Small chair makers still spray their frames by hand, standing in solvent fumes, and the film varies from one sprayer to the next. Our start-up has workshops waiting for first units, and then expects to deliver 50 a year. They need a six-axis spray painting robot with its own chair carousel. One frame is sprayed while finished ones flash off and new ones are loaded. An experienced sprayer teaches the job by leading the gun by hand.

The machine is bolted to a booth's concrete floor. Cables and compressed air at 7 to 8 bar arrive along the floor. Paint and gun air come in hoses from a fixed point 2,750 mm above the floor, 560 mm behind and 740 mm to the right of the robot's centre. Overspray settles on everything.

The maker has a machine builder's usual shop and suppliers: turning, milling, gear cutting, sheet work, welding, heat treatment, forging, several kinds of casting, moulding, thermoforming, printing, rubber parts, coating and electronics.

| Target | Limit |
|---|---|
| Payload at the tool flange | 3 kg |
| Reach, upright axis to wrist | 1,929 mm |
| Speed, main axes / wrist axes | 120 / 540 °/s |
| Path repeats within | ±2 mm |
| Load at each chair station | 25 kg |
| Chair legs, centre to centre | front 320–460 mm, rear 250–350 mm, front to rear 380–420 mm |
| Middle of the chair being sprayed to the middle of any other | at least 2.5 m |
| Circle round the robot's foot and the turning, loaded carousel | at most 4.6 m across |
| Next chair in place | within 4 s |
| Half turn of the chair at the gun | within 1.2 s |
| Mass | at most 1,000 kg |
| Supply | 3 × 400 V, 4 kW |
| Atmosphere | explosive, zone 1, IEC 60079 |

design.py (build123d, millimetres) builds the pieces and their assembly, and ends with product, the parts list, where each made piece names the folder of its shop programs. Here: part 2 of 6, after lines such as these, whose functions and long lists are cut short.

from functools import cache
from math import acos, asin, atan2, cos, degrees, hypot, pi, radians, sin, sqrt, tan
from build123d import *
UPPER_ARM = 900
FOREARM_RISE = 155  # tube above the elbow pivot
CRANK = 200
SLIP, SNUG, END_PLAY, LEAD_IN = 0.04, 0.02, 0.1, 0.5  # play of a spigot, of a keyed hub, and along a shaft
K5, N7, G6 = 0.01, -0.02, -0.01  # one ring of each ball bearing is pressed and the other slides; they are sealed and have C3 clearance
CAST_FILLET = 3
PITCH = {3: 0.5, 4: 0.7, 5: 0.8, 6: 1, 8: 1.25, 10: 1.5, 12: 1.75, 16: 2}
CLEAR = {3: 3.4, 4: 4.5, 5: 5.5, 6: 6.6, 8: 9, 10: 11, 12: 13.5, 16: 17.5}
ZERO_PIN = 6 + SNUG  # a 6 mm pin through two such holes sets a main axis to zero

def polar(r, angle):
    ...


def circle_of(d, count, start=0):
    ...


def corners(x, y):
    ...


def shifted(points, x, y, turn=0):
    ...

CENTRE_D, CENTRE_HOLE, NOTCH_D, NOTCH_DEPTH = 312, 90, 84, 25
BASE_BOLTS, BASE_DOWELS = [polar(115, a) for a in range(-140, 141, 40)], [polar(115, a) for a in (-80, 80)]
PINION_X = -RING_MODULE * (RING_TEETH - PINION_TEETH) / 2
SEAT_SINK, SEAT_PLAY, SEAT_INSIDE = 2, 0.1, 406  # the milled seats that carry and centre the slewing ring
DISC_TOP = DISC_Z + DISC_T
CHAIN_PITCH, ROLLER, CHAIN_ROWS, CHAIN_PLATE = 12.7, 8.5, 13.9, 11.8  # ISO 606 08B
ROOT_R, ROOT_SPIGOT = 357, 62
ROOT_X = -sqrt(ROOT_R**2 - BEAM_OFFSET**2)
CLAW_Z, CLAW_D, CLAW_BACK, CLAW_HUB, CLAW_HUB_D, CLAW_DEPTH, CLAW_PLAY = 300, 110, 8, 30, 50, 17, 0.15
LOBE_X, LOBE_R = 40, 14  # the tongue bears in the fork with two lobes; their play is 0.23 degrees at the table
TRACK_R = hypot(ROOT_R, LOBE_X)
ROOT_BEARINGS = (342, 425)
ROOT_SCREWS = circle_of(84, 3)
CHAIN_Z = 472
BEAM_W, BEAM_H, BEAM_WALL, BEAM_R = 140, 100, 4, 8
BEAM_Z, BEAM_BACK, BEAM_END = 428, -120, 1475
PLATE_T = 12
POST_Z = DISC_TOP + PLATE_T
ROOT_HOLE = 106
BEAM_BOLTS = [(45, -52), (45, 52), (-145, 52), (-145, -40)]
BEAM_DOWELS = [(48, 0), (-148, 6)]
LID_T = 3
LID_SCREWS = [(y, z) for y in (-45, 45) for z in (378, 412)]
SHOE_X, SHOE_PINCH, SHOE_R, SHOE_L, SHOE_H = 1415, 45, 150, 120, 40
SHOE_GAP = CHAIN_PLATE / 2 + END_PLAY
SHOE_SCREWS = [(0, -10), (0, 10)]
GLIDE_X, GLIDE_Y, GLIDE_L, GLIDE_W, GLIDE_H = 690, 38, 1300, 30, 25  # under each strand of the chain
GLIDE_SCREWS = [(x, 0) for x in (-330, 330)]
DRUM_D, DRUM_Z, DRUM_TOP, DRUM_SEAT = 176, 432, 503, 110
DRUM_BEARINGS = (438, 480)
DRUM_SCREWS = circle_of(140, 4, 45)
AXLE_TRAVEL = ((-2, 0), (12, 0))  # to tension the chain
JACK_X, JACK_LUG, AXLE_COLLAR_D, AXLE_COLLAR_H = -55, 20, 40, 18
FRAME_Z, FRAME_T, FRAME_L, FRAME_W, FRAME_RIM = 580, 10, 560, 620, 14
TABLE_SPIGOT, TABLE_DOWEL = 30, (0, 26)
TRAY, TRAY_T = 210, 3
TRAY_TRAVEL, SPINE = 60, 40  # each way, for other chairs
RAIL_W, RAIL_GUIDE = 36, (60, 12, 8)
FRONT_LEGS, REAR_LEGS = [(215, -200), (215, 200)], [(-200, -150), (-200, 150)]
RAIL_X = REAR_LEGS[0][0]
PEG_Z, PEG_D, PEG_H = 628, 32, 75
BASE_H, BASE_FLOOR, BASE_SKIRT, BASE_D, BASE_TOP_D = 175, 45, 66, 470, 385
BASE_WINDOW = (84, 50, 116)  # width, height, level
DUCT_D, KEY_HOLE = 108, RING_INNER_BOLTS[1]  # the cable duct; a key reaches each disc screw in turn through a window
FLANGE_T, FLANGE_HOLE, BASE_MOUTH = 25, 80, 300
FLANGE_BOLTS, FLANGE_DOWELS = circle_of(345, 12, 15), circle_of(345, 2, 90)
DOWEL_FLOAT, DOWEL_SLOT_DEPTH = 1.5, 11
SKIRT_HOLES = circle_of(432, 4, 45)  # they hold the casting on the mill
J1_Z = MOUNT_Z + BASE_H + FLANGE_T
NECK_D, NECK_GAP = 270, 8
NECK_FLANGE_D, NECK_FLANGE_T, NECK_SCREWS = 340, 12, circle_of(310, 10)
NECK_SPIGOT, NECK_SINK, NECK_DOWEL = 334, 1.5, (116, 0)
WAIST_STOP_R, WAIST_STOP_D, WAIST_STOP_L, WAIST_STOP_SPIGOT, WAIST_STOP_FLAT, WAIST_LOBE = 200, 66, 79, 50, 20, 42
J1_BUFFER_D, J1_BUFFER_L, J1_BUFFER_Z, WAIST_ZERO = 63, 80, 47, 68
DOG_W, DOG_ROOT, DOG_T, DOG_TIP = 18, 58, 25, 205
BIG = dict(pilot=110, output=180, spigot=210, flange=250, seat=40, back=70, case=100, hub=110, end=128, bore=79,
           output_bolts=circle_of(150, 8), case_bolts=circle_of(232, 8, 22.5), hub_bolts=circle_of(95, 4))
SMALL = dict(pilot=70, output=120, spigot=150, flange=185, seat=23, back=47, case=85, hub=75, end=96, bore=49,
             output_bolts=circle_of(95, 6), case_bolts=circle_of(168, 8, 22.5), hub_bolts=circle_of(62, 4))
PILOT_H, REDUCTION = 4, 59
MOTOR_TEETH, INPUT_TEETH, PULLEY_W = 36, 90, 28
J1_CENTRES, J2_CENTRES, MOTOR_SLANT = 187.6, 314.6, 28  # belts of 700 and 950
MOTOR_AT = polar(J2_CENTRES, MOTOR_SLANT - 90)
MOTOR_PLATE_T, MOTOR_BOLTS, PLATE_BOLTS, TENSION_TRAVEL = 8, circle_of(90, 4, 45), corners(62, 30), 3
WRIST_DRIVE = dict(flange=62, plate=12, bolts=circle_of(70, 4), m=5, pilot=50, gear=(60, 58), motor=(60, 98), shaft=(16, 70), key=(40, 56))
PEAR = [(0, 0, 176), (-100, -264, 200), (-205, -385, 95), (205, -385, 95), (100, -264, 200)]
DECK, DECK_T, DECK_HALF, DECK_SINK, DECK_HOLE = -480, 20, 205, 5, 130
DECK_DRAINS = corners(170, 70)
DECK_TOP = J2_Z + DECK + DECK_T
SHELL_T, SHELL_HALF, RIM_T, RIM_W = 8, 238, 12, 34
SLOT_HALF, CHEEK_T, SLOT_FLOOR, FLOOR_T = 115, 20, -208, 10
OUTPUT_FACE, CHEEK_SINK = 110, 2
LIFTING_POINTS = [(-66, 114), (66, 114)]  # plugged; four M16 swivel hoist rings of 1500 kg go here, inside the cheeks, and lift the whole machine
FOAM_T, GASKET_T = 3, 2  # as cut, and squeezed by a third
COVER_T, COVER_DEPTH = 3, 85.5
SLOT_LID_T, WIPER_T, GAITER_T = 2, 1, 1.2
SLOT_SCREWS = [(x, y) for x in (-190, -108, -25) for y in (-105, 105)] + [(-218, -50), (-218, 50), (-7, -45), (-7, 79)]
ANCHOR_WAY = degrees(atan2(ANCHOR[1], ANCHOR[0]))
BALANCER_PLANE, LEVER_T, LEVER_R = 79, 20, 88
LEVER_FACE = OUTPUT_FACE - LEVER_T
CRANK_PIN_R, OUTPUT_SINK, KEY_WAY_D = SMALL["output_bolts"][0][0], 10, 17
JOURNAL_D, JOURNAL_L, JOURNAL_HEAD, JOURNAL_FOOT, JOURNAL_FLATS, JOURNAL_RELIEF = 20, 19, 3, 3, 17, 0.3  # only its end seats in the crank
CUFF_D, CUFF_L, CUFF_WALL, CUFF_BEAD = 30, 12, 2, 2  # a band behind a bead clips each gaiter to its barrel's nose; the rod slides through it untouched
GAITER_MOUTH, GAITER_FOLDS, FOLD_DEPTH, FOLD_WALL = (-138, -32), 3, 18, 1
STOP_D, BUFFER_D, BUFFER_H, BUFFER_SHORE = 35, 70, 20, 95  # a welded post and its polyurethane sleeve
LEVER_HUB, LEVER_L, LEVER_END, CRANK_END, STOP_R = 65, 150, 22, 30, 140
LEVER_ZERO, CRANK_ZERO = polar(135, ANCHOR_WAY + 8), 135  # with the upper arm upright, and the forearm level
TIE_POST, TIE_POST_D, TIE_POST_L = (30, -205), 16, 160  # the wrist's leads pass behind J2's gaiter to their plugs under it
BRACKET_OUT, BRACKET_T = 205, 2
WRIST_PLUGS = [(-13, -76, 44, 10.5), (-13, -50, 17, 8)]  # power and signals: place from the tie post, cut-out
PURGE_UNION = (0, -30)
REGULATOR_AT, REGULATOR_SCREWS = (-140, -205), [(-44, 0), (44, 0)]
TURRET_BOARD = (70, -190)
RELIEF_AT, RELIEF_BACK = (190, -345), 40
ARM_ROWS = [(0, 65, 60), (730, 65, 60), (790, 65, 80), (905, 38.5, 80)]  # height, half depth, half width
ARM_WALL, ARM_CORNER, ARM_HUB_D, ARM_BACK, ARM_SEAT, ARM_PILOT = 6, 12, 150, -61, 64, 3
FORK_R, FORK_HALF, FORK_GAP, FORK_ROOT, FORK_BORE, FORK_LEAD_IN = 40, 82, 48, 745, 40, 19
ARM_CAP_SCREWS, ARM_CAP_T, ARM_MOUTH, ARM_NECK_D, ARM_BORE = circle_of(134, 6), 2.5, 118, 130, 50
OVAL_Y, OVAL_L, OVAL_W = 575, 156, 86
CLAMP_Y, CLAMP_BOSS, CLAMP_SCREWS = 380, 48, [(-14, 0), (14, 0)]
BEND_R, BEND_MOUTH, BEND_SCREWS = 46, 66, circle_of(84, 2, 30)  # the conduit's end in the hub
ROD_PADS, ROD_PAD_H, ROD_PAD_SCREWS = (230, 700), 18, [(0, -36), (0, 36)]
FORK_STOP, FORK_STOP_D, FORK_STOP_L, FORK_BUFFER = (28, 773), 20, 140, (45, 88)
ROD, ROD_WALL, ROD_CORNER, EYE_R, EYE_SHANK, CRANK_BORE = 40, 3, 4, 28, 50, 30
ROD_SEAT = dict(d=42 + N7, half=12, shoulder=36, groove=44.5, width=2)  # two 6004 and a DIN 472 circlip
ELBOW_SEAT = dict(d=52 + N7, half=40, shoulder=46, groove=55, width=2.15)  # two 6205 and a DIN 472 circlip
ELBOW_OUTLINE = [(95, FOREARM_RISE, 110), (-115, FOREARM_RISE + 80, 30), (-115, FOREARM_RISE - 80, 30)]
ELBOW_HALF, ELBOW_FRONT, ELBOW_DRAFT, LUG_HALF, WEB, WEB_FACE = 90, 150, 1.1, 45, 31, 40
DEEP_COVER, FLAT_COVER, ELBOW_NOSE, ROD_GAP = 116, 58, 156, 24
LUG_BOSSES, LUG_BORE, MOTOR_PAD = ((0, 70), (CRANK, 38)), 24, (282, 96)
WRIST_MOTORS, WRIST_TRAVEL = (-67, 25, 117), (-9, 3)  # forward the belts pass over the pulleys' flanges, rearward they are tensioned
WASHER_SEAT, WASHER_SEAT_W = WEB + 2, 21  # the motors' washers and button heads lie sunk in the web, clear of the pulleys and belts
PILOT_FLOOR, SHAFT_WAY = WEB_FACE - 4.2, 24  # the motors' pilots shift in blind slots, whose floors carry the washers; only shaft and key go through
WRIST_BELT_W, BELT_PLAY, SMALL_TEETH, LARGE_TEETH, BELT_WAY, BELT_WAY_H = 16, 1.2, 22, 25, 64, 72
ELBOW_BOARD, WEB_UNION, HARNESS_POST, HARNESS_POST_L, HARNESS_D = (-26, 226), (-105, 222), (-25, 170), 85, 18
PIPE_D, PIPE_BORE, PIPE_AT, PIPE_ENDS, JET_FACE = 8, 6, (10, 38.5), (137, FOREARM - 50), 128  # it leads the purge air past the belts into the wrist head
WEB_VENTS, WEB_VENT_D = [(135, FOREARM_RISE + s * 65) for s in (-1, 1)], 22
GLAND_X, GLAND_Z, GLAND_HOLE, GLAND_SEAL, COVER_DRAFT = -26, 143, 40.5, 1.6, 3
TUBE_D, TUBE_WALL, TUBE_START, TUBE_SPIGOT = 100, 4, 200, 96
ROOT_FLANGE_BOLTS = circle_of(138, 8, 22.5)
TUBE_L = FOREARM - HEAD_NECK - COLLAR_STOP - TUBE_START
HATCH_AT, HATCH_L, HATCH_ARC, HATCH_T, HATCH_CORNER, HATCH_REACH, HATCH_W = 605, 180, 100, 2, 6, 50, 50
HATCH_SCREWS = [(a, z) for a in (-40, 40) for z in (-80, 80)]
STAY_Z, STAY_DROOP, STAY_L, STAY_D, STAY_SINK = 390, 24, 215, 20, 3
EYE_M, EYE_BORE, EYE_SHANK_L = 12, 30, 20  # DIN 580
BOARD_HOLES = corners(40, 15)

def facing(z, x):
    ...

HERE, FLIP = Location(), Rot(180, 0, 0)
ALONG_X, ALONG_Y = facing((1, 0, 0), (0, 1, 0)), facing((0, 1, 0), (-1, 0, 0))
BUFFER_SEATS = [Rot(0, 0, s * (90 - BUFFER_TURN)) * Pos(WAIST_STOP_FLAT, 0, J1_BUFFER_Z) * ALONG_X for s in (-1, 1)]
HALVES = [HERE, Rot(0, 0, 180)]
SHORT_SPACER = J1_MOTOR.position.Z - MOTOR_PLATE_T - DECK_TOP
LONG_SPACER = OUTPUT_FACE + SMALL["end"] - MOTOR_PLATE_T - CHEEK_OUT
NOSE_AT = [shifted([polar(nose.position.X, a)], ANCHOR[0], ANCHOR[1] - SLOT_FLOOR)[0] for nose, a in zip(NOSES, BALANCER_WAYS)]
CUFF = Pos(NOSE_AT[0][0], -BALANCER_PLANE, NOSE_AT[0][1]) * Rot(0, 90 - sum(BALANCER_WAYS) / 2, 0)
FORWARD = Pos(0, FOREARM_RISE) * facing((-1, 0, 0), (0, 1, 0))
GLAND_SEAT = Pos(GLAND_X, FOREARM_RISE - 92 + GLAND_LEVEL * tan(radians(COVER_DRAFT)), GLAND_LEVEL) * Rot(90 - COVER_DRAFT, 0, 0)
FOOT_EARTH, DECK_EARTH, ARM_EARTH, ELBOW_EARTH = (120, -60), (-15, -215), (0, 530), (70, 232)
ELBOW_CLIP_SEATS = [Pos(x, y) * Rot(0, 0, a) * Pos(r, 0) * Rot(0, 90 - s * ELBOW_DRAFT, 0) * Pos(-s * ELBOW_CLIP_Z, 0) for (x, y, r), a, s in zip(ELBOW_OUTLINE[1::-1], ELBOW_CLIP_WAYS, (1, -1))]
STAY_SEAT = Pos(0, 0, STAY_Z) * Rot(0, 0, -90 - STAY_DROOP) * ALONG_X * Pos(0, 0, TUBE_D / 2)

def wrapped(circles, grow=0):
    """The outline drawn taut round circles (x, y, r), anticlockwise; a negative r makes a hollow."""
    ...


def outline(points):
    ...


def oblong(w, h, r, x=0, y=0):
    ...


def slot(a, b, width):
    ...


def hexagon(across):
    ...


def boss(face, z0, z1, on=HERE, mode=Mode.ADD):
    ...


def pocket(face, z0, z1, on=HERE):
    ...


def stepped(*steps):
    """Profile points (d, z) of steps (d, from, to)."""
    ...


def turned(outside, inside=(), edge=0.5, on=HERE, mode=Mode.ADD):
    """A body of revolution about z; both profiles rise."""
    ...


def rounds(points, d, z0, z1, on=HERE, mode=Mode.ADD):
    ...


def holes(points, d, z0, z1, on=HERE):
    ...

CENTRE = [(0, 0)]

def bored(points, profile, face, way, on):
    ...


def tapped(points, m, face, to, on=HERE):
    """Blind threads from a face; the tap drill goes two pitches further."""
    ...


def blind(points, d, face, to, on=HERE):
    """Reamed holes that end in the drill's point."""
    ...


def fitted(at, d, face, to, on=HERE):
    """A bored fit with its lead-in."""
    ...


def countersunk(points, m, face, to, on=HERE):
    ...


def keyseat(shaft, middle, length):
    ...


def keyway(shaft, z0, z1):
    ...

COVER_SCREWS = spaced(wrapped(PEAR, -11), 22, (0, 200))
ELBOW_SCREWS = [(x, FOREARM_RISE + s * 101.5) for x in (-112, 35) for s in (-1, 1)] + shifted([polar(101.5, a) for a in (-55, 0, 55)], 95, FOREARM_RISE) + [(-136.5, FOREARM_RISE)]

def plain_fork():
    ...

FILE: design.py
def fork_slot():
    """The way of the tongue's lobes through the fork, whichever end of it leads."""
    with BuildSketch() as s:
        for side in (-1, 1):
            add(Pos(0, side * ROOT_R) * Face(Wire.make_circle(TRACK_R + LOBE_R + CLAW_PLAY), [Wire.make_circle(TRACK_R - LOBE_R - CLAW_PLAY)]))
        Rectangle(CLAW_D + 24, CLAW_D, mode=Mode.INTERSECT)
    return s.face()


def make_root_fork():
    with BuildPart() as p:
        add(plain_fork())
        pocket(fork_slot(), -CLAW_DEPTH, 0)
        keyway(20, 0, CLAW_HUB)
    return p.part


def make_root_housing():
    low, clip = ROOT_BEARINGS[0] - DISC_TOP, ROOT_BEARINGS[1] + 15 - DISC_TOP
    with BuildPart() as p:
        turned(stepped((ROOT_SPIGOT, -14, 0), (100, 0, 10), (68, 10, clip + 7)),
               stepped((46, -14, low), (52, low, clip), (55, clip, clip + 2.15), (52, clip + 2.15, clip + 7)))  # H7, with a DIN 472 groove
        holes(ROOT_SCREWS, CLEAR[8], 0, 10)
    return p.part


ROOT_HUB = (CHAIN_Z - 22, CHAIN_Z + 11)
ROOT_KEYS, ROOT_KEY_L = (CLAW_HUB / 2, sum(ROOT_HUB) / 2 - CLAW_Z), 25


def make_root_shaft():
    low, high, seat, top = (z - CLAW_Z for z in (ROOT_BEARINGS[0] + 15, ROOT_BEARINGS[1], ROOT_HUB[0], ROOT_HUB[1] - 0.5))
    with BuildPart() as p:
        turned(stepped((20 - SNUG, 0.5, CLAW_HUB), (25 + K5, CLAW_HUB, low), (32, low, high), (25 + K5, high, seat), (20 - SNUG, seat, top)))
        tapped(CENTRE, 6, 0.5, 16)
        tapped(CENTRE, 6, top, top - 15.5)
        for middle in ROOT_KEYS:
            keyseat(20, middle, ROOT_KEY_L)
    return p.part


def box_section(w, h, wall, r):
    return oblong(w, h, r) - oblong(w - 2 * wall, h - 2 * wall, r - wall)


def make_beam():
    with BuildPart() as p:
        boss(box_section(BEAM_W, BEAM_H, BEAM_WALL, BEAM_R), BEAM_BACK, BEAM_END, ALONG_X)
        holes([(ROOT_X, 0)], ROOT_HOLE, -BEAM_H / 2, 0)
        holes([at for s in (-1, 1) for at in shifted(GLIDE_SCREWS, GLIDE_X, s * GLIDE_Y)], CLEAR[6], -BEAM_H / 2, 0)  # wide, so that the glides can grow
        holes(SHOE_SCREWS, CLEAR[5], -BEAM_W / 2, BEAM_W / 2, Pos(SHOE_X, 0, CHAIN_Z - BEAM_Z - BEAM_H / 2) * ALONG_Y)
    return p.part


def make_beam_post():
    with BuildPart() as p:
        boss(box_section(BEAM_W, BEAM_W, BEAM_WALL + 1, BEAM_R), 0, BEAM_Z - POST_Z)
        holes(shifted(LID_SCREWS, 0, -POST_Z), 5, -BEAM_W / 2, 0, ALONG_X)
    return p.part


def make_beam_sole():
    with BuildPart() as p:
        boss(wrapped([(45, -58, 20), (45, 58, 20), (-145, 58, 20), (-125, -38, 40)]), 0, PLATE_T)
        holes([(ROOT_X, 0)], ROOT_HOLE, 0, PLATE_T)
        holes(BEAM_BOLTS, CLEAR[12], 0, PLATE_T)
        holes(BEAM_DOWELS, 10 + SNUG, 0, PLATE_T)
    return p.part


def make_beam_lid():
    top = BEAM_Z + BEAM_H
    with BuildPart() as p:
        boss(oblong(BEAM_W, top - POST_Z - 5, BEAM_R, 0, (top - POST_Z + 5) / 2), 0, LID_T)
        holes(shifted(LID_SCREWS, 0, -POST_Z), CLEAR[5], 0, LID_T)
    return p.part


def make_tip_plate():
    with BuildPart() as p:
        boss(wrapped([(0, 0, 110), (-225, 66, 10), (-225, -66, 10)]), 0, PLATE_T)
        pocket(slot(*AXLE_TRAVEL, CLEAR[12]), 0, PLATE_T)
    return p.part


def make_jack_lug():
    with BuildPart() as p:
        boss(outline(corners(JACK_LUG / 2, 20)), 0, JACK_LUG)
        holes([(0, JACK_LUG / 2)], 8, -JACK_LUG, JACK_LUG, ALONG_X)
    return p.part


def make_chain_glide():
    with BuildPart() as p:
        boss(outline(corners(GLIDE_L / 2, GLIDE_W / 2)), 0, GLIDE_H)
        tapped(GLIDE_SCREWS, 5, 0, 14)
    return p.part


SHOE_T = BEAM_W / 2 - BEAM_WALL - SHOE_PINCH - SHOE_GAP


def make_chain_shoe():
    with BuildPart() as p:
        with BuildSketch(Pos(0, 0, -SHOE_H / 2)):
            with Locations((0, SHOE_R - SHOE_T)):
                Circle(SHOE_R)
            Rectangle(SHOE_L, 2 * SHOE_T, align=(Align.CENTER, Align.MAX), mode=Mode.INTERSECT)
        extrude(amount=SHOE_H)
        tapped(SHOE_SCREWS, 5, 0, -10, ALONG_Y)
    return p.part


def make_drum_axle():
    low, high = DRUM_BEARINGS[0] + 15 - BEAM_Z, DRUM_BEARINGS[1] - BEAM_Z
    with BuildPart() as p:
        turned(stepped((25 + G6, 0.5, low), (32, low, high), (25 + G6, high, high + 15)))
        tapped(CENTRE, 12, 0.5, 23)
    return p.part


def sleeve(outside, inside, length):
    with BuildPart() as p:
        turned(stepped((outside, 0, length)), stepped((inside, 0, length)), 0.3)
    return p.part


def make_axle_collar():
    return sleeve(AXLE_COLLAR_D, 12.5, AXLE_COLLAR_H)


def make_axle_spacer():
    top = DRUM_BEARINGS[0] - BEAM_Z
    with BuildPart() as p:
        turned(stepped((42, 0, 7), (32, 7, top)), stepped((25.1, 0, top)), 0.3)
    return p.part


SPROCKET_HALF = (CHAIN_ROWS + 7) / 2


def make_drum():
    shelf, top, seat = CHAIN_Z - SPROCKET_HALF - DRUM_Z, DRUM_TOP - DRUM_Z, DRUM_BEARINGS[0] - DRUM_Z
    clip = DRUM_BEARINGS[1] + 15 - DRUM_Z  # DIN 472 groove
    with BuildPart() as p:
        turned(stepped((DRUM_D, 0, shelf), (DRUM_SEAT - 0.06, shelf, top)), stepped((44, 0, seat), (52 + N7, seat, clip), (55, clip, clip + 2.15), (52 + N7, clip + 2.15, top)))
        holes(DRUM_SCREWS, 8, 0, shelf)
    return p.part


HUB_Z, HUB_T = CHAIN_Z + SPROCKET_HALF, 30


def make_table_hub():
    top, lid = FRAME_Z - HUB_Z, DRUM_TOP + 0.5 - HUB_Z
    with BuildPart() as p:
        turned(stepped((DRUM_D, 0, HUB_T), (76, HUB_T, top), (TABLE_SPIGOT - 0.3, top, top + FRAME_T - 1)), [(DRUM_SEAT, 0), (DRUM_SEAT, lid), (0, lid), (0, top + FRAME_T - 1)])
        holes(DRUM_SCREWS, CLEAR[8], 0, HUB_T)
        tapped(CENTRE, 12, top + FRAME_T - 1, top - 16)
        holes([TABLE_DOWEL], 8, top - 12, top)
    return p.part


def make_fixture_frame():
    with BuildPart() as p:
        with BuildSketch():
            RectangleRounded(FRAME_L, FRAME_W, 6)
            w, h = FRAME_L / 2 - FRAME_RIM - 15, FRAME_W / 2 - FRAME_RIM - SPINE / 2
            with BuildSketch(mode=Mode.SUBTRACT):
                with Locations(corners(w / 2 + 15, (h + SPINE) / 2)):
                    RectangleRounded(w, h, 6)
                Circle(48, mode=Mode.SUBTRACT)
            add(slot((RAIL_X - 45, 0), (RAIL_X + 90, 0), 11), mode=Mode.SUBTRACT)
            Circle(TABLE_SPIGOT / 2, mode=Mode.SUBTRACT)
        extrude(amount=FRAME_T)
        holes([TABLE_DOWEL], 8.2, 0, FRAME_T)
    return p.part


TRAY_AT = [((FRAME_L - TRAY) / 2 - 5, s * ((FRAME_W - TRAY) / 2 - 5)) for s in (-1, 1)]


def make_fixture_tray():
    with BuildPart() as p:
        boss(oblong(TRAY, TRAY, 4), 0, TRAY_T)
        pocket(slot(*((FRONT_LEGS[0][0] - TRAY_AT[0][0], s * TRAY_TRAVEL) for s in (-1, 1)), CLEAR[8]), 0, TRAY_T)
    return p.part


def make_fixture_rail():
    with BuildPart() as p:
        boss(oblong(RAIL_W, 440, 5), 0, FRAME_T)
        for s in (-1, 1):
            pocket(slot((0, s * 110), (0, s * 200), 10), 0, FRAME_T)
        holes(CENTRE, CLEAR[10], 0, FRAME_T)
    return p.part


def make_rail_guide():
    """Two of them straddle the frame's spine and keep the rail square."""
    length, width, thickness = RAIL_GUIDE
    with BuildPart() as p:
        boss(oblong(length, width, 2), 0, thickness)
    return p.part


CAP_H, KNOB_COLLAR = 32, 30


def make_fixture_cap():
    with BuildPart() as p:
        turned(stepped((70, 0, CAP_H)), stepped((CLEAR[12], 0, CAP_H)), 1)
    return p.part


def make_knob_collar():
    return sleeve(35, CLEAR[10], KNOB_COLLAR)


def make_peg():
    with BuildPart() as p:
        turned(stepped((PEG_D, 0, PEG_H)))
        tapped(CENTRE, 6, PEG_H, PEG_H - 12)
        tapped(CENTRE, 8, 0, 22)
    return p.part


def make_peg_foot():
    height = PEG_Z - FRAME_Z - FRAME_T - TRAY_T
    with BuildPart() as p:
        turned([(58, 0), (58, 8), (26, 16), (26, height)], stepped((CLEAR[8], 0, height)))
    return p.part


BLOCK, BLOCK_H = 40, PEG_Z - FRAME_Z - 2 * FRAME_T


def make_peg_block():
    with BuildPart() as p:
        boss(outline(corners(BLOCK / 2, BLOCK / 2)), 0, BLOCK_H)
        holes(CENTRE, CLEAR[8], 0, BLOCK_H)
    return p.part


# ======== Base and turret
def base_body(stock=0):
    with BuildPart() as p:
        turned([(CENTRE_D, -stock), (CENTRE_D, 0), (CENTRE_D + 4, BASE_SKIRT), (BASE_D - 2, BASE_SKIRT), (BASE_D, BASE_SKIRT + 14), (BASE_TOP_D + 2, BASE_H - 22),
                (BASE_TOP_D, BASE_H), (BASE_TOP_D, BASE_H + stock)][(0 if stock else 1):(8 if stock else 7)], edge=0)
        fillet([e for e in p.edges().filter_by(GeomType.CIRCLE) if abs(e.center().Z - BASE_SKIRT) < 0.1], 6)
    return p.part


def base_room(prints=0):
    width, height, level = BASE_WINDOW
    with BuildPart() as p:
        turned([(270, BASE_FLOOR), (274, 84), (420, 84), (350, 146), (BASE_MOUTH, 150), (BASE_MOUTH, BASE_H + 1 + prints)], edge=0)
        holes(CENTRE, DUCT_D, 0, BASE_H + 1 + prints)
        fillet([e for e in p.edges().filter_by(GeomType.CIRCLE) if e.center().Z < BASE_H], 5)
        rounds(CENTRE, CENTRE_HOLE, -1 - prints, BASE_H + 1 + prints)
        for turn in range(45, 360, 90):
            boss(oblong(width, height, 10, 0, level), DUCT_D, BASE_D / 2 + prints, Rot(0, 0, turn) * ALONG_X)
    return p.part


def make_robot_base():
    with BuildPart() as p:
        add(base_body())
        add(base_room(), mode=Mode.SUBTRACT)
        pocket(slot((PINION_X, 0), (-CENTRE_D, 0), NOTCH_D), 0, NOTCH_DEPTH)
        holes(BASE_BOLTS, CLEAR[12], 0, BASE_FLOOR)
        holes(BASE_BOLTS, 24, BASE_FLOOR - 3, BASE_FLOOR + 1)
        tapped(FLANGE_BOLTS, 10, BASE_H, BASE_H - 18)
        holes(FLANGE_DOWELS, 8, BASE_H - 12, BASE_H)
        holes(SKIRT_HOLES, CLEAR[8], BASE_SKIRT, BASE_WINDOW[2])
        holes([KEY_HOLE], 22, BASE_SKIRT, BASE_WINDOW[2])
        holes(BASE_DOWELS, 10 + SNUG, 0, 16)
    return p.part


def dowel_slot():
    """The second dowel only stops the plate turning: its slot points at the first."""
    x, y = FLANGE_DOWELS[1]
    return slot((x, y - DOWEL_FLOAT), (x, y + DOWEL_FLOAT), 8.02)


def make_flange_plate():
    blends = [(*polar(213, 180 + s * 17), -20) for s in (-1, 1)]
    with BuildPart() as p:
        boss(wrapped([(0, 0, BASE_TOP_D / 2), blends[0], (-WAIST_STOP_R, 0, WAIST_LOBE), blends[1]]), 0, FLANGE_T)
        fitted((-WAIST_STOP_R, 0), WAIST_STOP_SPIGOT, FLANGE_T, 0)
        holes(CENTRE, FLANGE_HOLE, 0, FLANGE_T)
        fitted((0, 0), BIG["pilot"], FLANGE_T, FLANGE_T - 2 * PILOT_H)
        holes(FLANGE_BOLTS + BIG["output_bolts"], CLEAR[10], 0, FLANGE_T)
        holes(FLANGE_DOWELS[:1], 8.02, 0, FLANGE_T)
        pocket(dowel_slot(), 0, DOWEL_SLOT_DEPTH)
    return p.part


NECK_TOP = DECK_TOP - DECK_T + NECK_SINK - J1_Z


def neck_tube(stock=0):
    """With stock on the faces that are cut after welding."""
    shoulder, top = BIG["back"] - stock, NECK_TOP + stock
    with BuildPart() as p:
        turned([(NECK_D - 2, NECK_GAP), (NECK_D, NECK_GAP + 1), (NECK_D, top)], stepped((BIG["flange"] + 2, NECK_GAP, shoulder), (BIG["spigot"] - 2 * stock, shoulder, top)), 0)
    return p.part


def make_neck():
    with BuildPart() as p:
        add(neck_tube())
        fitted((0, 0), BIG["spigot"], BIG["back"], NECK_TOP)
        holes(BIG["case_bolts"], CLEAR[8], BIG["back"], NECK_TOP)
        blind([NECK_DOWEL], 8, NECK_TOP, NECK_TOP - 12)
        blind([(0, WAIST_ZERO)], ZERO_PIN, -NECK_D / 2, 5 - NECK_D / 2, ALONG_X)
    return p.part


def make_neck_flange():
    with BuildPart() as p:
        rounds(CENTRE, NECK_FLANGE_D, 0, NECK_FLANGE_T - NECK_SINK - 1)
        rounds(CENTRE, NECK_SPIGOT, 0, NECK_FLANGE_T)
        holes(CENTRE, NECK_D + 0.3, 0, NECK_FLANGE_T)
        holes(NECK_SCREWS, CLEAR[8], 0, NECK_FLANGE_T)
    return p.part


def make_waist_guard():
    top = BIG["end"] + PULLEY_W + 6
    with BuildPart() as p:
        turned(stepped((BIG["pilot"] - 0.3, -2 * PILOT_H, -PILOT_H), (BIG["bore"] - 3, -PILOT_H, top)), stepped((68, -2 * PILOT_H, 80), (67, 80, top)), 1)
    return p.part


def make_shoulder_guard():
    top, foot = SMALL["end"] + PULLEY_W + 6, ARM_PILOT - LEVER_T
    with BuildPart() as p:
        turned(stepped((SMALL["pilot"] - 0.3, foot, -PILOT_H), (SMALL["bore"] - 3, -PILOT_H, top)), stepped((40, foot, top)), 1)
    return p.part


def make_deck():
    with BuildPart() as p:
        boss(outline(corners(DECK_HALF, SHELL_HALF)), 0, DECK_T)
        holes(CENTRE, DECK_HOLE, 0, DECK_T)
        holes(CENTRE, NECK_SPIGOT + SEAT_PLAY, 0, NECK_SINK)
        blind([NECK_DOWEL], 8 + SNUG, 0, 12)
        tapped(NECK_SCREWS, 8, 0, 14)
        holes(DECK_DRAINS, 8, 0, DECK_T)
        holes(BIG["case_bolts"], CLEAR[8], 0, DECK_T)
        holes(BIG["case_bolts"], 15, DECK_T - DECK_SINK, DECK_T)
        tapped(shifted(PLATE_BOLTS, 0, J1_CENTRES), 8, DECK_T, 7)
        tapped([s for k in (1, -1) for s in shifted(REGULATOR_SCREWS, k * REGULATOR_AT[0], k * REGULATOR_AT[1])], 5, DECK_T, 9)
        tapped(shifted(BOARD_HOLES, *TURRET_BOARD), 3, DECK_T, 13)
        tapped([DECK_EARTH], 5, DECK_T, 9)
    return p.part


def make_turret_shell():
    with BuildPart() as p:
        with BuildSketch():
            add(wrapped(PEAR))
            add(wrapped(PEAR, -SHELL_T), mode=Mode.SUBTRACT)
            Polygon((0, 200), (0, -300), (DECK_HALF, -400), (DECK_HALF, -500), (320, -500), (320, 200), align=None, mode=Mode.INTERSECT)
        extrude(amount=SHELL_HALF, both=True)
        pocket(outline(shifted([(-20, 0), (20, 0), (20, 500), (-300, 500), (-300, 100)], FLOOR_HALF, SLOT_FLOOR, SILL)), -SLOT_HALF, SLOT_HALF)
    return p.part


SILL = 90 - degrees(acos((SLOT_FLOOR - PEAR[4][1]) / (PEAR[4][2] - SHELL_T)))
FLOOR_HALF = PEAR[4][0] + polar(PEAR[4][2] - SHELL_T, SILL)[0]
PEAR_HALF = PEAR[4][0] + PEAR[4][2]
RELIEF_SEAT = Pos(PEAR_HALF, RELIEF_AT[1], -RELIEF_AT[0]) * ALONG_X


def make_rear_shell():
    with BuildPart() as p:
        add(make_turret_shell())
        holes(CENTRE, 20.5, -SHELL_T, 0, RELIEF_SEAT)
    return p.part

def make_cheek():
    floor, top = DECK + DECK_T, SLOT_FLOOR - 25
    with BuildPart() as p:
        with BuildSketch():
            add(wrapped(PEAR, -SHELL_T))
            with Locations((0, floor - 20)):
                Rectangle(700, 40, mode=Mode.SUBTRACT)
            # one opening for the balancer, the J1 belt and the cables, and one for the motor
            add(wrapped([(48, floor - 20, 12), (48, top, 12), (-228, top, 12), (-260, -385, 12), (-175, -435, -20), (-130, floor - 20, 12)]), mode=Mode.SUBTRACT)
            with Locations(Pos(*MOTOR_AT) * Rot(0, 0, MOTOR_SLANT) * Pos(-3, 0)):
                RectangleRounded(96, 92, 10, mode=Mode.SUBTRACT)
        extrude(amount=CHEEK_T)
        holes(CENTRE, SMALL["flange"] + 2, CHEEK_T - CHEEK_SINK, CHEEK_T)
        fitted((0, 0), SMALL["spigot"], CHEEK_T - CHEEK_SINK, 0)
        holes(SMALL["case_bolts"] + shifted(PLATE_BOLTS, *MOTOR_AT, MOTOR_SLANT), 8, 0, CHEEK_T)
        blind([LEVER_ZERO, (-CRANK_ZERO, 0)], ZERO_PIN, 0, 10)
        holes(LIFTING_POINTS, 16, 0, CHEEK_T)
    return p.part


def make_turret_rim():
    with BuildPart() as p:
        boss(wrapped(PEAR) - wrapped(PEAR, -RIM_W), 0, RIM_T)
        tapped(COVER_SCREWS, 5, RIM_T, RIM_T - 7)
    return p.part


def make_slot_floor():
    with BuildPart() as p:
        boss(outline(corners(FLOOR_HALF - 0.1, SLOT_HALF)), 0, FLOOR_T)
        for side in HALVES:
            pocket(oblong(196, 194, 12, -112, 0), 0, FLOOR_T, side)
        holes([(x, y) for x, y in BIG["case_bolts"] if abs(y) > abs(x)], 8.5, 0, FLOOR_T)  # for the key to the deck screws
        holes(SLOT_SCREWS + shifted(SLOT_SCREWS, 0, 0, 180), 5, 0, FLOOR_T)
    return p.part


ROD_SLIT, ROD_REST = ([(x, -BALANCER_PLANE) for x in ends] for ends in ((-148, -19), (-116, -102)))
SLOT_SHEET, LID_SLOT = (225, 2 * SLOT_HALF - 6, 4, -113, 0), 36


def make_slot_lid():
    with BuildPart() as p:
        boss(oblong(*SLOT_SHEET), 0, SLOT_LID_T)
        pocket(slot((GAITER_MOUTH[0], -BALANCER_PLANE), (0, -BALANCER_PLANE), LID_SLOT), 0, SLOT_LID_T)
        boss(oblong(28, LID_SLOT - 1, 2, 0, BALANCER_PLANE), 0, SLOT_LID_T)  # this tab clamps the rubber in the mouth of the other lid's slot
        holes(SLOT_SCREWS, CLEAR[5], 0, SLOT_LID_T)
    return p.part


def make_rod_wiper():
    with BuildPart() as p:
        boss(oblong(*SLOT_SHEET), 0, WIPER_T)
        pocket(slot(*ROD_SLIT, 2), 0, WIPER_T)  # the balancer's rod parts its lips, which keep paint out of the gaiter
        pocket(slot(*ROD_REST, 20.4), 0, WIPER_T)  # where the rod is parked, so that they take no set
        holes(SLOT_SCREWS, CLEAR[5], 0, WIPER_T)
    return p.part


def gaiter_mouth(wall=0):
    return slot(*((x, -BALANCER_PLANE) for x in GAITER_MOUTH), CUFF_D + 2 * wall)


def gaiter_folds(outside):
    """Roots and crests in turn, fanned out from the cuff to the mouth under the slot floor."""
    start, end = (CUFF * Pos(0, 0, CUFF_L + 1)).position, Vector(GAITER_MOUTH[0], -BALANCER_PLANE, -FLOOR_T - 1)
    sections, last = [], 2 * GAITER_FOLDS
    for k in range(last + 1):
        crest = k % 2
        frame = Pos(start + (end - start) * k / last) * Rot(0, CUFF.orientation.Y * (1 - k / last), 0)
        length = max(0.5, (k + crest) / last * (GAITER_MOUTH[1] - GAITER_MOUTH[0]))
        face = slot((0, 0), (length, 0), CUFF_D + 2 * (outside * FOLD_WALL + crest * FOLD_DEPTH))
        levels = (-FOLD_WALL * (k > 0), FOLD_WALL * (k < last)) if crest == outside else (0,)
        sections += [frame * Pos(0, 0, z) * face for z in levels]
    with BuildPart() as p:
        loft(sections, ruled=True)
    return p.part


def gaiter_core():
    with BuildPart() as p:
        add(gaiter_folds(False))
        boss(gaiter_mouth(), -FLOOR_T - 1, GAITER_T)
        rounds(CENTRE, CUFF_D - 0.4, 0.5, CUFF_L + 1, CUFF)
    return p.part


def make_rod_gaiter():
    """It seals the purged turret; its flange is clamped between the slot floor and the lid. The folds open to 110 mm at the front and sides, and to 220 at the rear."""
    shift = NOSE_AT[0][0] - NOSE_AT[1][0]
    with BuildPart() as p:
        boss(oblong(*SLOT_SHEET), 0, GAITER_T)
        boss(gaiter_mouth(CUFF_WALL), -FLOOR_T - 1, 0)
        add(gaiter_folds(True))
        turned(stepped((CUFF_D + 2 * CUFF_WALL + 2, 0.5, CUFF_BEAD), (CUFF_D + 2 * CUFF_WALL, CUFF_BEAD, CUFF_L + 1)), edge=0, on=CUFF)
        add(gaiter_core(), mode=Mode.SUBTRACT)
        for x, y in SLOT_SCREWS:
            pocket(slot((x, y), (x + shift, y), CLEAR[5]), 0, GAITER_T)  # long, so that one moulding suits both balancers
    return p.part


def pin_seat(at, top):
    holes([at], 16.02, 0, 6)
    holes([at], 12, 6, top)


def make_anchor_boss():
    with BuildPart() as p:
        turned(stepped((35, 0, SLOT_HALF - LEVER_FACE)))
        pin_seat((0, 0), SLOT_HALF - LEVER_FACE)
    return p.part


def bar(d, length):
    with BuildPart() as p:
        rounds(CENTRE, d, 0, length)
    return p.part


def make_stop_dog():
    with BuildPart() as p:
        boss(wrapped([(100, -5, 5), (100, -DOG_ROOT - 5, 5), (DOG_TIP - 5, 5 - DOG_W, 5), (DOG_TIP - 5, -5, 5)]), 0, DOG_T)
        holes(CENTRE, NECK_D, 0, DOG_T)
    return p.part


def waist_post():
    with BuildPart() as p:
        turned(stepped((WAIST_STOP_SPIGOT + 0.05, 1 - FLANGE_T, 0), (WAIST_STOP_D, 0, WAIST_STOP_L)), edge=1)  # s6 in H7
    return p.part


def make_waist_stop():
    with BuildPart() as p:
        add(waist_post())
        for seat in BUFFER_SEATS:
            pocket(outline(corners(WAIST_STOP_D, J1_BUFFER_D / 2 + 2)), 0, WAIST_STOP_D, seat)
            tapped(CENTRE, 10, 0, -13, seat)
        holes([(0, WAIST_ZERO)], ZERO_PIN, -WAIST_STOP_D, WAIST_STOP_D, ALONG_X)
    return p.part


def make_shoulder_stop():
    with BuildPart() as p:
        turned(stepped((STOP_D, 0, SLOT_HALF - LEVER_FACE - 1)), edge=1)
    return p.part


def make_tie_post():
    return bar(TIE_POST_D, TIE_POST_L)


def make_plug_bracket():
    x, y, width, _ = WRIST_PLUGS[0]
    with BuildPart() as p:
        boss(wrapped([(0, 0, 14), (x - width / 2, y - 4, 10), (x + width / 2, y - 4, 10)]), 0, BRACKET_T)
        holes([(0, -0.25)], TIE_POST_D + 0.5, 0, BRACKET_T)  # it hangs on the post to be welded
        holes([PURGE_UNION], 12.5, 0, BRACKET_T)
        for x, y, width, height in WRIST_PLUGS:
            pocket(oblong(width, height, 0.5, x, y), 0, BRACKET_T)
    return p.part


def make_motor_plate():
    with BuildPart() as p:
        boss(oblong(152, 94, 10), 0, MOTOR_PLATE_T)
        holes(CENTRE, 70.4, 0, MOTOR_PLATE_T)
        holes(MOTOR_BOLTS, 6, 0, MOTOR_PLATE_T)
        for x, y in PLATE_BOLTS:
            pocket(slot((x, y - TENSION_TRAVEL), (x, y + TENSION_TRAVEL), CLEAR[8]), 0, MOTOR_PLATE_T)
    return p.part


def make_short_spacer():
    return sleeve(20, CLEAR[8], SHORT_SPACER)


def make_long_spacer():
    return sleeve(20, CLEAR[8], LONG_SPACER)


SHOULDER_DOME = dict(circles=PEAR, inset=24, depth=COVER_DEPTH - COVER_T, draft=8, crown=44)
DEEP_DOME = dict(circles=[(95, FOREARM_RISE, 110), (-100, FOREARM_RISE + 65, 45), (-100, FOREARM_RISE - 65, 45)], inset=18, depth=DEEP_COVER - COVER_T, draft=COVER_DRAFT, crown=12)
FLAT_DOME = {**DEEP_DOME, "depth": FLAT_COVER - COVER_T}


def dome(circles, inset, depth, draft, crown, wall=0):
    """The inside of a formed cover, or with wall its outside."""
    foot, top = wall / cos(radians(draft)) - inset, depth + wall
    with BuildPart() as p:
        extrude(wrapped(circles, foot), top, taper=draft)
        fillet(p.edges().group_by(Axis.Z)[-1], crown + wall)
    return p.part


def formed_cover(shape, flange, screws, m):
    with BuildPart() as p:
        boss(flange, 0, COVER_T)
        add(dome(**shape, wall=COVER_T))
        add(dome(**shape), mode=Mode.SUBTRACT)
        holes(screws, CLEAR[m], 0, COVER_T)
    return p.part


def gasket(circles, width, screws, m):
    with BuildPart() as p:
        boss(wrapped(circles, -2) - wrapped(circles, -2 - width), 0, FOAM_T)
        holes(screws, CLEAR[m], 0, FOAM_T)
    return p.part


def make_shoulder_cover():
    return formed_cover(SHOULDER_DOME, wrapped(PEAR, -2), COVER_SCREWS, 5)


def make_shoulder_gasket():
    return gasket(PEAR, 20, COVER_SCREWS, 5)


# ======== Upper arm, crank and rod
def make_balance_lever():
    pin = polar(LEVER_R, ANCHOR_WAY)
    with BuildPart() as p:
        boss(wrapped([(0, 0, LEVER_HUB), (*polar(LEVER_L, ANCHOR_WAY), LEVER_END)]), 0, LEVER_T)
        holes([LEVER_ZERO], ZERO_PIN, 0, LEVER_T)
        fitted((0, 0), SMALL["pilot"], 0, LEVER_T)
        holes(SMALL["output_bolts"], CLEAR[10], 0, LEVER_T)
        pin_seat(pin, LEVER_T)
    return p.part


JOURNAL_POCKET = (JOURNAL_D + 4, JOURNAL_FLATS + SLIP, 4, CRANK_PIN_R, 0)


def make_crank():
    with BuildPart() as p:
        boss(wrapped([(0, 0, LEVER_HUB), (CRANK, 0, CRANK_END)]), 0, LEVER_T)
        holes([(CRANK_ZERO, 0)], ZERO_PIN, 0, LEVER_T)
        fitted((0, 0), SMALL["pilot"], LEVER_T, LEVER_T - PILOT_H - 0.5)
        holes(SMALL["output_bolts"][1:], 10, 0, LEVER_T)
        holes([(CRANK, 0)], CRANK_BORE, 0, LEVER_T)
        holes([(CRANK_PIN_R, 0)], 10.5, 0, LEVER_T)
        pocket(oblong(*JOURNAL_POCKET), 0, JOURNAL_FOOT)
    return p.part


def make_crank_journal():
    with BuildPart() as p:
        turned(stepped((JOURNAL_D + 8, -JOURNAL_L - JOURNAL_HEAD, -JOURNAL_L), (JOURNAL_D, -JOURNAL_L, JOURNAL_FOOT)), edge=0.3)
        holes(CENTRE, 10, -JOURNAL_L - JOURNAL_HEAD, JOURNAL_FOOT)
        for side in HALVES:
            pocket(outline(shifted(corners(JOURNAL_D, 2), 0, JOURNAL_FLATS / 2 + 2)), -JOURNAL_RELIEF, JOURNAL_FOOT, side)
    return p.part


def threaded_end(m, tip, end):
    """A thread and its relief, DIN 76."""
    return (m, tip, end), (m - 1.5 * PITCH[m], end, end + RELIEF)


RELIEF, PIN_WASHER_T = 4, 5
CRANK_PIN_THREAD = (12, -34, -11.5 - RELIEF)


def make_crank_pin():
    with BuildPart() as p:
        turned(stepped(*threaded_end(*CRANK_PIN_THREAD), (20, CRANK_PIN_THREAD[2] + RELIEF, 12), (26, 12, 24), (35, 24, LEVER_FACE), (CRANK_BORE - SLIP, LEVER_FACE, OUTPUT_FACE - 4)))
    return p.part


def arm_section(y, half_x, half_z, r):
    """Across the arm at height y; the sides fall 1.5 degrees from the parting, x = 0."""
    lean = half_x * tan(radians(1.5))
    with BuildSketch() as s:
        Polygon((half_x, lean - half_z), (half_x, half_z - lean), (0, half_z), (-half_x, half_z - lean), (-half_x, lean - half_z), (0, -half_z), align=None)
        fillet([v for v in s.vertices() if abs(v.X) > 1], r)
    return Pos(0, y) * ALONG_Y * s.face()


def oval(grow=0):
    reach = (OVAL_L - OVAL_W) / 2
    return slot((0, OVAL_Y - reach), (0, OVAL_Y + reach), OVAL_W + 2 * grow)


def arm_body():
    with BuildPart() as p:
        loft([arm_section(*row, ARM_CORNER) for row in ARM_ROWS], ruled=True)
        turned([(ARM_HUB_D, ARM_BACK), (ARM_HUB_D, 61), (ARM_NECK_D, 67), (ARM_NECK_D, LEVER_FACE)], edge=0)
        rounds([(0, UPPER_ARM)], 2 * FORK_R, -FORK_HALF, FORK_HALF)
        rounds([(0, CLAMP_Y)], CLAMP_BOSS, ARM_BACK, 0)
        for way in (1, -1):
            gap = wrapped([(FORK_ROOT + 12, s * (FORK_GAP - 12), 12) for s in (1, -1)] + [(UPPER_ARM + 60, s * (FORK_GAP - 12), 12) for s in (-1, 1)])
            extrude(facing((way, 0, 0), (0, 1, 0)) * gap, 70, taper=-1.5, mode=Mode.SUBTRACT)
    return p.part


def arm_room(prints=0):
    _, half_x, half_z = ARM_ROWS[0]
    with BuildPart() as p:
        extrude(arm_section(20, half_x - ARM_WALL, half_z - ARM_WALL, ARM_CORNER - ARM_WALL), FORK_ROOT - 30, dir=(0, 1, 0))
        fillet(p.edges().group_by(Axis.Y)[-1], CAST_FILLET)
        rounds(CENTRE, ARM_MOUTH, ARM_BACK - 1 - prints, half_z - ARM_WALL)
        rounds(CENTRE, 112, 0, ARM_SEAT)
        fillet(p.edges().group_by(Axis.Z)[-1], CAST_FILLET)
        rounds(CENTRE, ARM_BORE, 0, LEVER_FACE + ARM_PILOT + 1 + prints)
        boss(oval(), 0, half_z + 1 + prints)
        holes([(0, CLAMP_Y)], CLAMP_BOSS, -half_z, CLAMP_FOOT)
        for y in ROD_PADS:
            pocket(outline([(half_x, y - 32), (half_x, y + 32), (half_x - 11, y + 18), (half_x - 11, y - 18)]), -half_z, half_z)
    return p.part


CLAMP_FOOT = -51


def make_upper_arm():
    with BuildPart() as p:
        add(arm_body())
        rounds(CENTRE, SMALL["pilot"] - SLIP, LEVER_FACE, LEVER_FACE + ARM_PILOT)
        add(arm_room(), mode=Mode.SUBTRACT)
        holes(SMALL["output_bolts"], 10, ARM_SEAT, LEVER_FACE)
        tapped(ARM_CAP_SCREWS, 3, ARM_BACK, ARM_BACK + 9)
        fitted((0, UPPER_ARM), FORK_BORE, FORK_HALF, -FORK_HALF)
        holes([(0, UPPER_ARM)], FORK_BORE + 1, -FORK_HALF, FORK_LEAD_IN - FORK_HALF)
        tapped(shifted(PIVOT_CAP_SCREWS, 0, UPPER_ARM), 5, -FORK_HALF, 12 - FORK_HALF)
        holes(shifted(CLAMP_SCREWS, 0, CLAMP_Y), CLEAR[5], ARM_BACK, 0)
        holes([ARM_EARTH], 5, ARM_BACK, 0)
        holes(BEND_SCREWS, 5, ARM_SEAT, LEVER_FACE)
        holes([FORK_STOP], FORK_STOP_D, -FORK_HALF, FORK_HALF)
        for s in (1, -1):
            holes([FORK_STOP], FORK_STOP_D + 6, s * FORK_STOP_L / 2, s * FORK_HALF)
        holes([at for y in ROD_PADS for at in shifted(ROD_PAD_SCREWS, y, 0)], 6, 0, ARM_ROWS[0][1], ALONG_X)
    return p.part


def make_arm_cap():
    with BuildPart() as p:
        rounds(CENTRE, ARM_HUB_D - 2, 0, ARM_CAP_T)
        countersunk(ARM_CAP_SCREWS, 3, ARM_CAP_T, 0)
    return p.part


PIVOT_CAP_SCREWS, PIVOT_CAP_H, BUSH_FLANGE, PIVOT_HALF = circle_of(63, 4, 45), 55, 5, ELBOW_SEAT["half"]
ROD_PIN_HALF = LUG_HALF + 1.5  # pin and bush clamp the bearings, and float in the lugs
ELBOW_PIN_END, ROD_PIN_END = 1 - FORK_HALF - BUSH_FLANGE, 0.5 - ROD_PIN_HALF
ELBOW_PIN_THREAD, ROD_PIN_THREAD = (16, ELBOW_PIN_END - 29, ELBOW_PIN_END - RELIEF), (12, ROD_PIN_END - 22, ROD_PIN_END - RELIEF)
ELBOW_PIN_SOCKET, ROD_PIN_SOCKET = (14, 10, 14.5), (10, 7, 10.3)  # across flats, depth and pilot drill, ISO 2936; a key holds the pin here against its nut


def hexagon_socket(size, top, broached):
    across, depth, pilot = size
    bored(CENTRE, [(0, 0), (pilot + 2, 0), (pilot, 1), (pilot, depth + 3), (0, depth + 3 + 0.18 * pilot)], top, -1, HERE)  # deeper, for the chips
    if broached:
        pocket(hexagon(across + 0.1), top - depth, top)


def make_elbow_pin(broached=True):
    top = FORK_HALF + 2
    with BuildPart() as p:
        turned(stepped(*threaded_end(*ELBOW_PIN_THREAD), (25, ELBOW_PIN_END, PIVOT_HALF), (32, PIVOT_HALF, 50), (FORK_BORE - SLIP, 50, top)))
        hexagon_socket(ELBOW_PIN_SOCKET, top, broached)
    return p.part


def make_elbow_bush():
    top = FORK_HALF + BUSH_FLANGE
    with BuildPart() as p:
        turned(stepped((32, PIVOT_HALF, 50), (FORK_BORE - SLIP, 50, FORK_HALF), (78, FORK_HALF, top)), stepped((25.03, PIVOT_HALF, top)))
        holes(PIVOT_CAP_SCREWS, CLEAR[5], FORK_HALF, top)
    return p.part


def make_pivot_cap():
    with BuildPart() as p:
        turned(stepped((78, 0, PIVOT_CAP_H)), [(50, 0), (50, PIVOT_CAP_H - 5), (0, PIVOT_CAP_H - 5), (0, PIVOT_CAP_H)], 1)
        holes(PIVOT_CAP_SCREWS, CLEAR[5], 0, PIVOT_CAP_H)
        holes(PIVOT_CAP_SCREWS, 9.5, PIVOT_CAP_H - 10, PIVOT_CAP_H)
    return p.part


def make_rod_tube():
    with BuildPart() as p:
        boss(box_section(ROD, ROD, ROD_WALL, ROD_CORNER), EYE_SHANK, UPPER_ARM - EYE_SHANK, ALONG_Y)
    return p.part


def bearing_seat(seat, face):
    holes(CENTRE, seat["shoulder"], -face, 0)
    fitted((0, 0), seat["d"], face, -seat["half"])
    holes(CENTRE, seat["groove"], seat["half"], seat["half"] + seat["width"])


def make_rod_eye():
    with BuildPart() as p:
        with BuildSketch() as s:
            Circle(EYE_R)
            Rectangle(ROD, EYE_SHANK, align=(Align.CENTER, Align.MIN))
            fillet([v for v in s.vertices() if 1 < v.Y < EYE_R], 15)
        extrude(amount=ROD / 2, both=True)
        bearing_seat(ROD_SEAT, ROD / 2)
    return p.part


def make_rod_pin(broached=True):
    top = ROD_PIN_HALF + 5
    with BuildPart() as p:
        turned(stepped(*threaded_end(*ROD_PIN_THREAD), (20, ROD_PIN_END, ROD_SEAT["half"]), (LUG_BORE - SNUG, ROD_SEAT["half"], ROD_PIN_HALF), (30, ROD_PIN_HALF, top)))
        hexagon_socket(ROD_PIN_SOCKET, top, broached)
    return p.part


def make_rod_bush():
    return sleeve(LUG_BORE - SNUG, 20.02, ROD_PIN_HALF - ROD_SEAT["half"])


# ======== Elbow and forearm
def elbow_body(stock=0):
    lug = wrapped([(0, 0, 42), (CRANK, 0, 24), (125, 55, 10), (-108, 56, 10)])
    with BuildPart() as p:
        extrude(wrapped(ELBOW_OUTLINE), ELBOW_HALF + stock, taper=ELBOW_DRAFT)
        extrude(lug, LUG_HALF - 2, taper=1.5)
        for x, d in LUG_BOSSES:
            turned([(d + 2, LUG_HALF - 2), (d - stock, LUG_HALF + stock)], edge=0, on=Pos(x, 0))
        mirror(about=Plane.XY)
        rounds(CENTRE, ELBOW_NOSE, 130, ELBOW_FRONT, FORWARD)
    return p.part


def elbow_rooms(prints=0):
    """The motor room, the belt room with the way into the forearm, and the gap for the rod's eye."""
    with BuildSketch() as room:
        add(wrapped([(95, FOREARM_RISE, 101), (-118, FOREARM_RISE + 91, 10), (-118, FOREARM_RISE - 91, 10)]))
        with Locations(ELBOW_SCREWS[:-1]):
            Circle(6, mode=Mode.SUBTRACT)
        offset(amount=-4)
        offset(amount=4)
    with BuildPart() as motors:
        boss(room.face(), WEB_FACE - 2, ELBOW_HALF + 1 + prints)
        fillet(motors.edges().group_by(Axis.Z)[0], CAST_FILLET)
        pocket(oblong(*MOTOR_PAD, 12, WRIST_MOTORS[1], FOREARM_RISE), WEB_FACE - 2, WEB_FACE + (2 if prints else 0))
    with BuildPart() as belts:
        boss(room.face(), -ELBOW_HALF - 1 - prints, WEB + 1)
        fillet(belts.edges().group_by(Axis.Z)[-1], CAST_FILLET)
        pocket(oblong(*MOTOR_PAD, 12, WRIST_MOTORS[1], FOREARM_RISE), WEB - (2 if prints else 0), WEB + 1)
        boss(oblong(BELT_WAY_H, BELT_WAY - 1, 8), 122, ELBOW_FRONT + 1 + prints, FORWARD)
    with BuildPart() as gap:
        boss(rod_gap(prints), -ROD_GAP, ROD_GAP)
        pocket(wrapped(ELBOW_OUTLINE, 0.5), -ROD_GAP, ROD_GAP)
    return motors.part, belts.part, gap.part


def rod_gap(prints):
    return wrapped([(80, 38, 10), (80, -40 - prints, 10), (225 + prints, -40 - prints, 10), (225 + prints, 56, 10), (150, 56, 10)])


def along_travel(points, width):
    """A slot at these points of each wrist motor."""
    return [slot(*((x + end, y) for end in WRIST_TRAVEL), width) for motor in WRIST_MOTORS for x, y in shifted(points, motor, FOREARM_RISE)]


def motor_slots():
    return along_travel(CENTRE, WRIST_DRIVE["pilot"] + 0.4), along_travel(CENTRE, SHAFT_WAY), along_travel(WRIST_DRIVE["bolts"], CLEAR[5])


def washer_seats():
    return along_travel(WRIST_DRIVE["bolts"], WASHER_SEAT_W)


def make_elbow_housing():
    with BuildPart() as p:
        add(elbow_body())
        add(elbow_rooms(), mode=Mode.SUBTRACT)
        for faces, floor in zip(motor_slots(), (PILOT_FLOOR, WEB, WEB)):
            pocket(Sketch(faces), floor, WEB_FACE)
        for face in washer_seats():
            pocket(face, WEB, WASHER_SEAT)
        bearing_seat(ELBOW_SEAT, LUG_HALF)
        holes([(CRANK, 0)], LUG_BORE + SNUG, -LUG_HALF, LUG_HALF)
        for s in (1, -1):
            tapped(ELBOW_SCREWS, 4, s * ELBOW_HALF, s * (ELBOW_HALF - 9))
        holes(shifted(BOARD_HOLES, *ELBOW_BOARD), 3, WEB, WEB_FACE)
        holes([ELBOW_EARTH], 5, WEB, WEB_FACE)
        holes([WEB_UNION], 12.5, WEB, WEB_FACE)
        holes(WEB_VENTS, WEB_VENT_D, WEB, WEB_FACE)
        holes([PIPE_AT], 5, JET_FACE, ELBOW_FRONT, FORWARD)
        holes([PIPE_AT], PIPE_D + 0.1, PIPE_ENDS[0], ELBOW_FRONT, FORWARD)
        holes([HARNESS_POST], 6, WEB, WEB_FACE)
        for seat in ELBOW_CLIP_SEATS:
            holes(CENTRE, 4, -12, 1, seat)
        fitted((0, 0), TUBE_SPIGOT, ELBOW_FRONT, ELBOW_FRONT - 6, FORWARD)
        tapped(ROOT_FLANGE_BOLTS, 6, ELBOW_FRONT, ELBOW_FRONT - 13, FORWARD)
    return p.part


def make_motor_cover():
    with BuildPart() as p:
        add(formed_cover(DEEP_DOME, wrapped(ELBOW_OUTLINE, -2), ELBOW_SCREWS, 4))
        holes(CENTRE, GLAND_HOLE, -2, 6, GLAND_SEAT)
    return p.part


def make_belt_cover():
    return formed_cover(FLAT_DOME, wrapped(ELBOW_OUTLINE, -2), ELBOW_SCREWS, 4)


def make_elbow_gasket():
    return gasket(ELBOW_OUTLINE, 13, ELBOW_SCREWS, 4)


def make_forearm_root():
    stop = TUBE_START - ELBOW_FRONT
    with BuildPart() as p:
        turned(stepped((TUBE_SPIGOT - SLIP, -5, 0), (152, 0, 10)) + [(125, 10), (106, 95)], stepped((88, -5, stop), (TUBE_D + 0.2, stop, 95)))
        holes(ROOT_FLANGE_BOLTS, CLEAR[6], 0, 10)
    return p.part


def make_purge_pipe():
    with BuildPart() as p:
        turned(stepped((PIPE_D, *PIPE_ENDS)), stepped((PIPE_BORE, *PIPE_ENDS)), 0)
    return p.part


HATCH_SEATS = [Rot(0, 0, a) * Pos(0, 0, z) * ALONG_X for a, z in HATCH_SCREWS]


def make_forearm_tube():
    with BuildPart() as p:
        turned(stepped((TUBE_D, 0, TUBE_L)), stepped((TUBE_D - 2 * TUBE_WALL, 0, TUBE_L)), 0)
        pocket(slot((0, HATCH_AT - HATCH_REACH), (0, HATCH_AT + HATCH_REACH), HATCH_W), 0, TUBE_D, ALONG_X)
        for seat in HATCH_SEATS:
            holes(CENTRE, 3, 40, TUBE_D, Pos(0, 0, HATCH_AT) * seat)
        holes(CENTRE, STAY_D + SNUG, -2 * TUBE_WALL, 1, STAY_SEAT)
    return p.part


def make_hose_stay():
    with BuildPart() as p:
        turned(stepped((STAY_D, -STAY_SINK, STAY_L)))
        tapped(CENTRE, EYE_M, STAY_L, STAY_L - EYE_SHANK_L - 4)
    return p.part


def plain_hatch():
    with BuildPart() as p:
        with BuildSketch(Plane.XZ.rotated((0, 0, -HATCH_ARC / 2))):
            with Locations((TUBE_D / 2 + HATCH_T / 2, 0)):
                Rectangle(HATCH_T, HATCH_L)
        revolve(revolution_arc=HATCH_ARC)
    return p.part
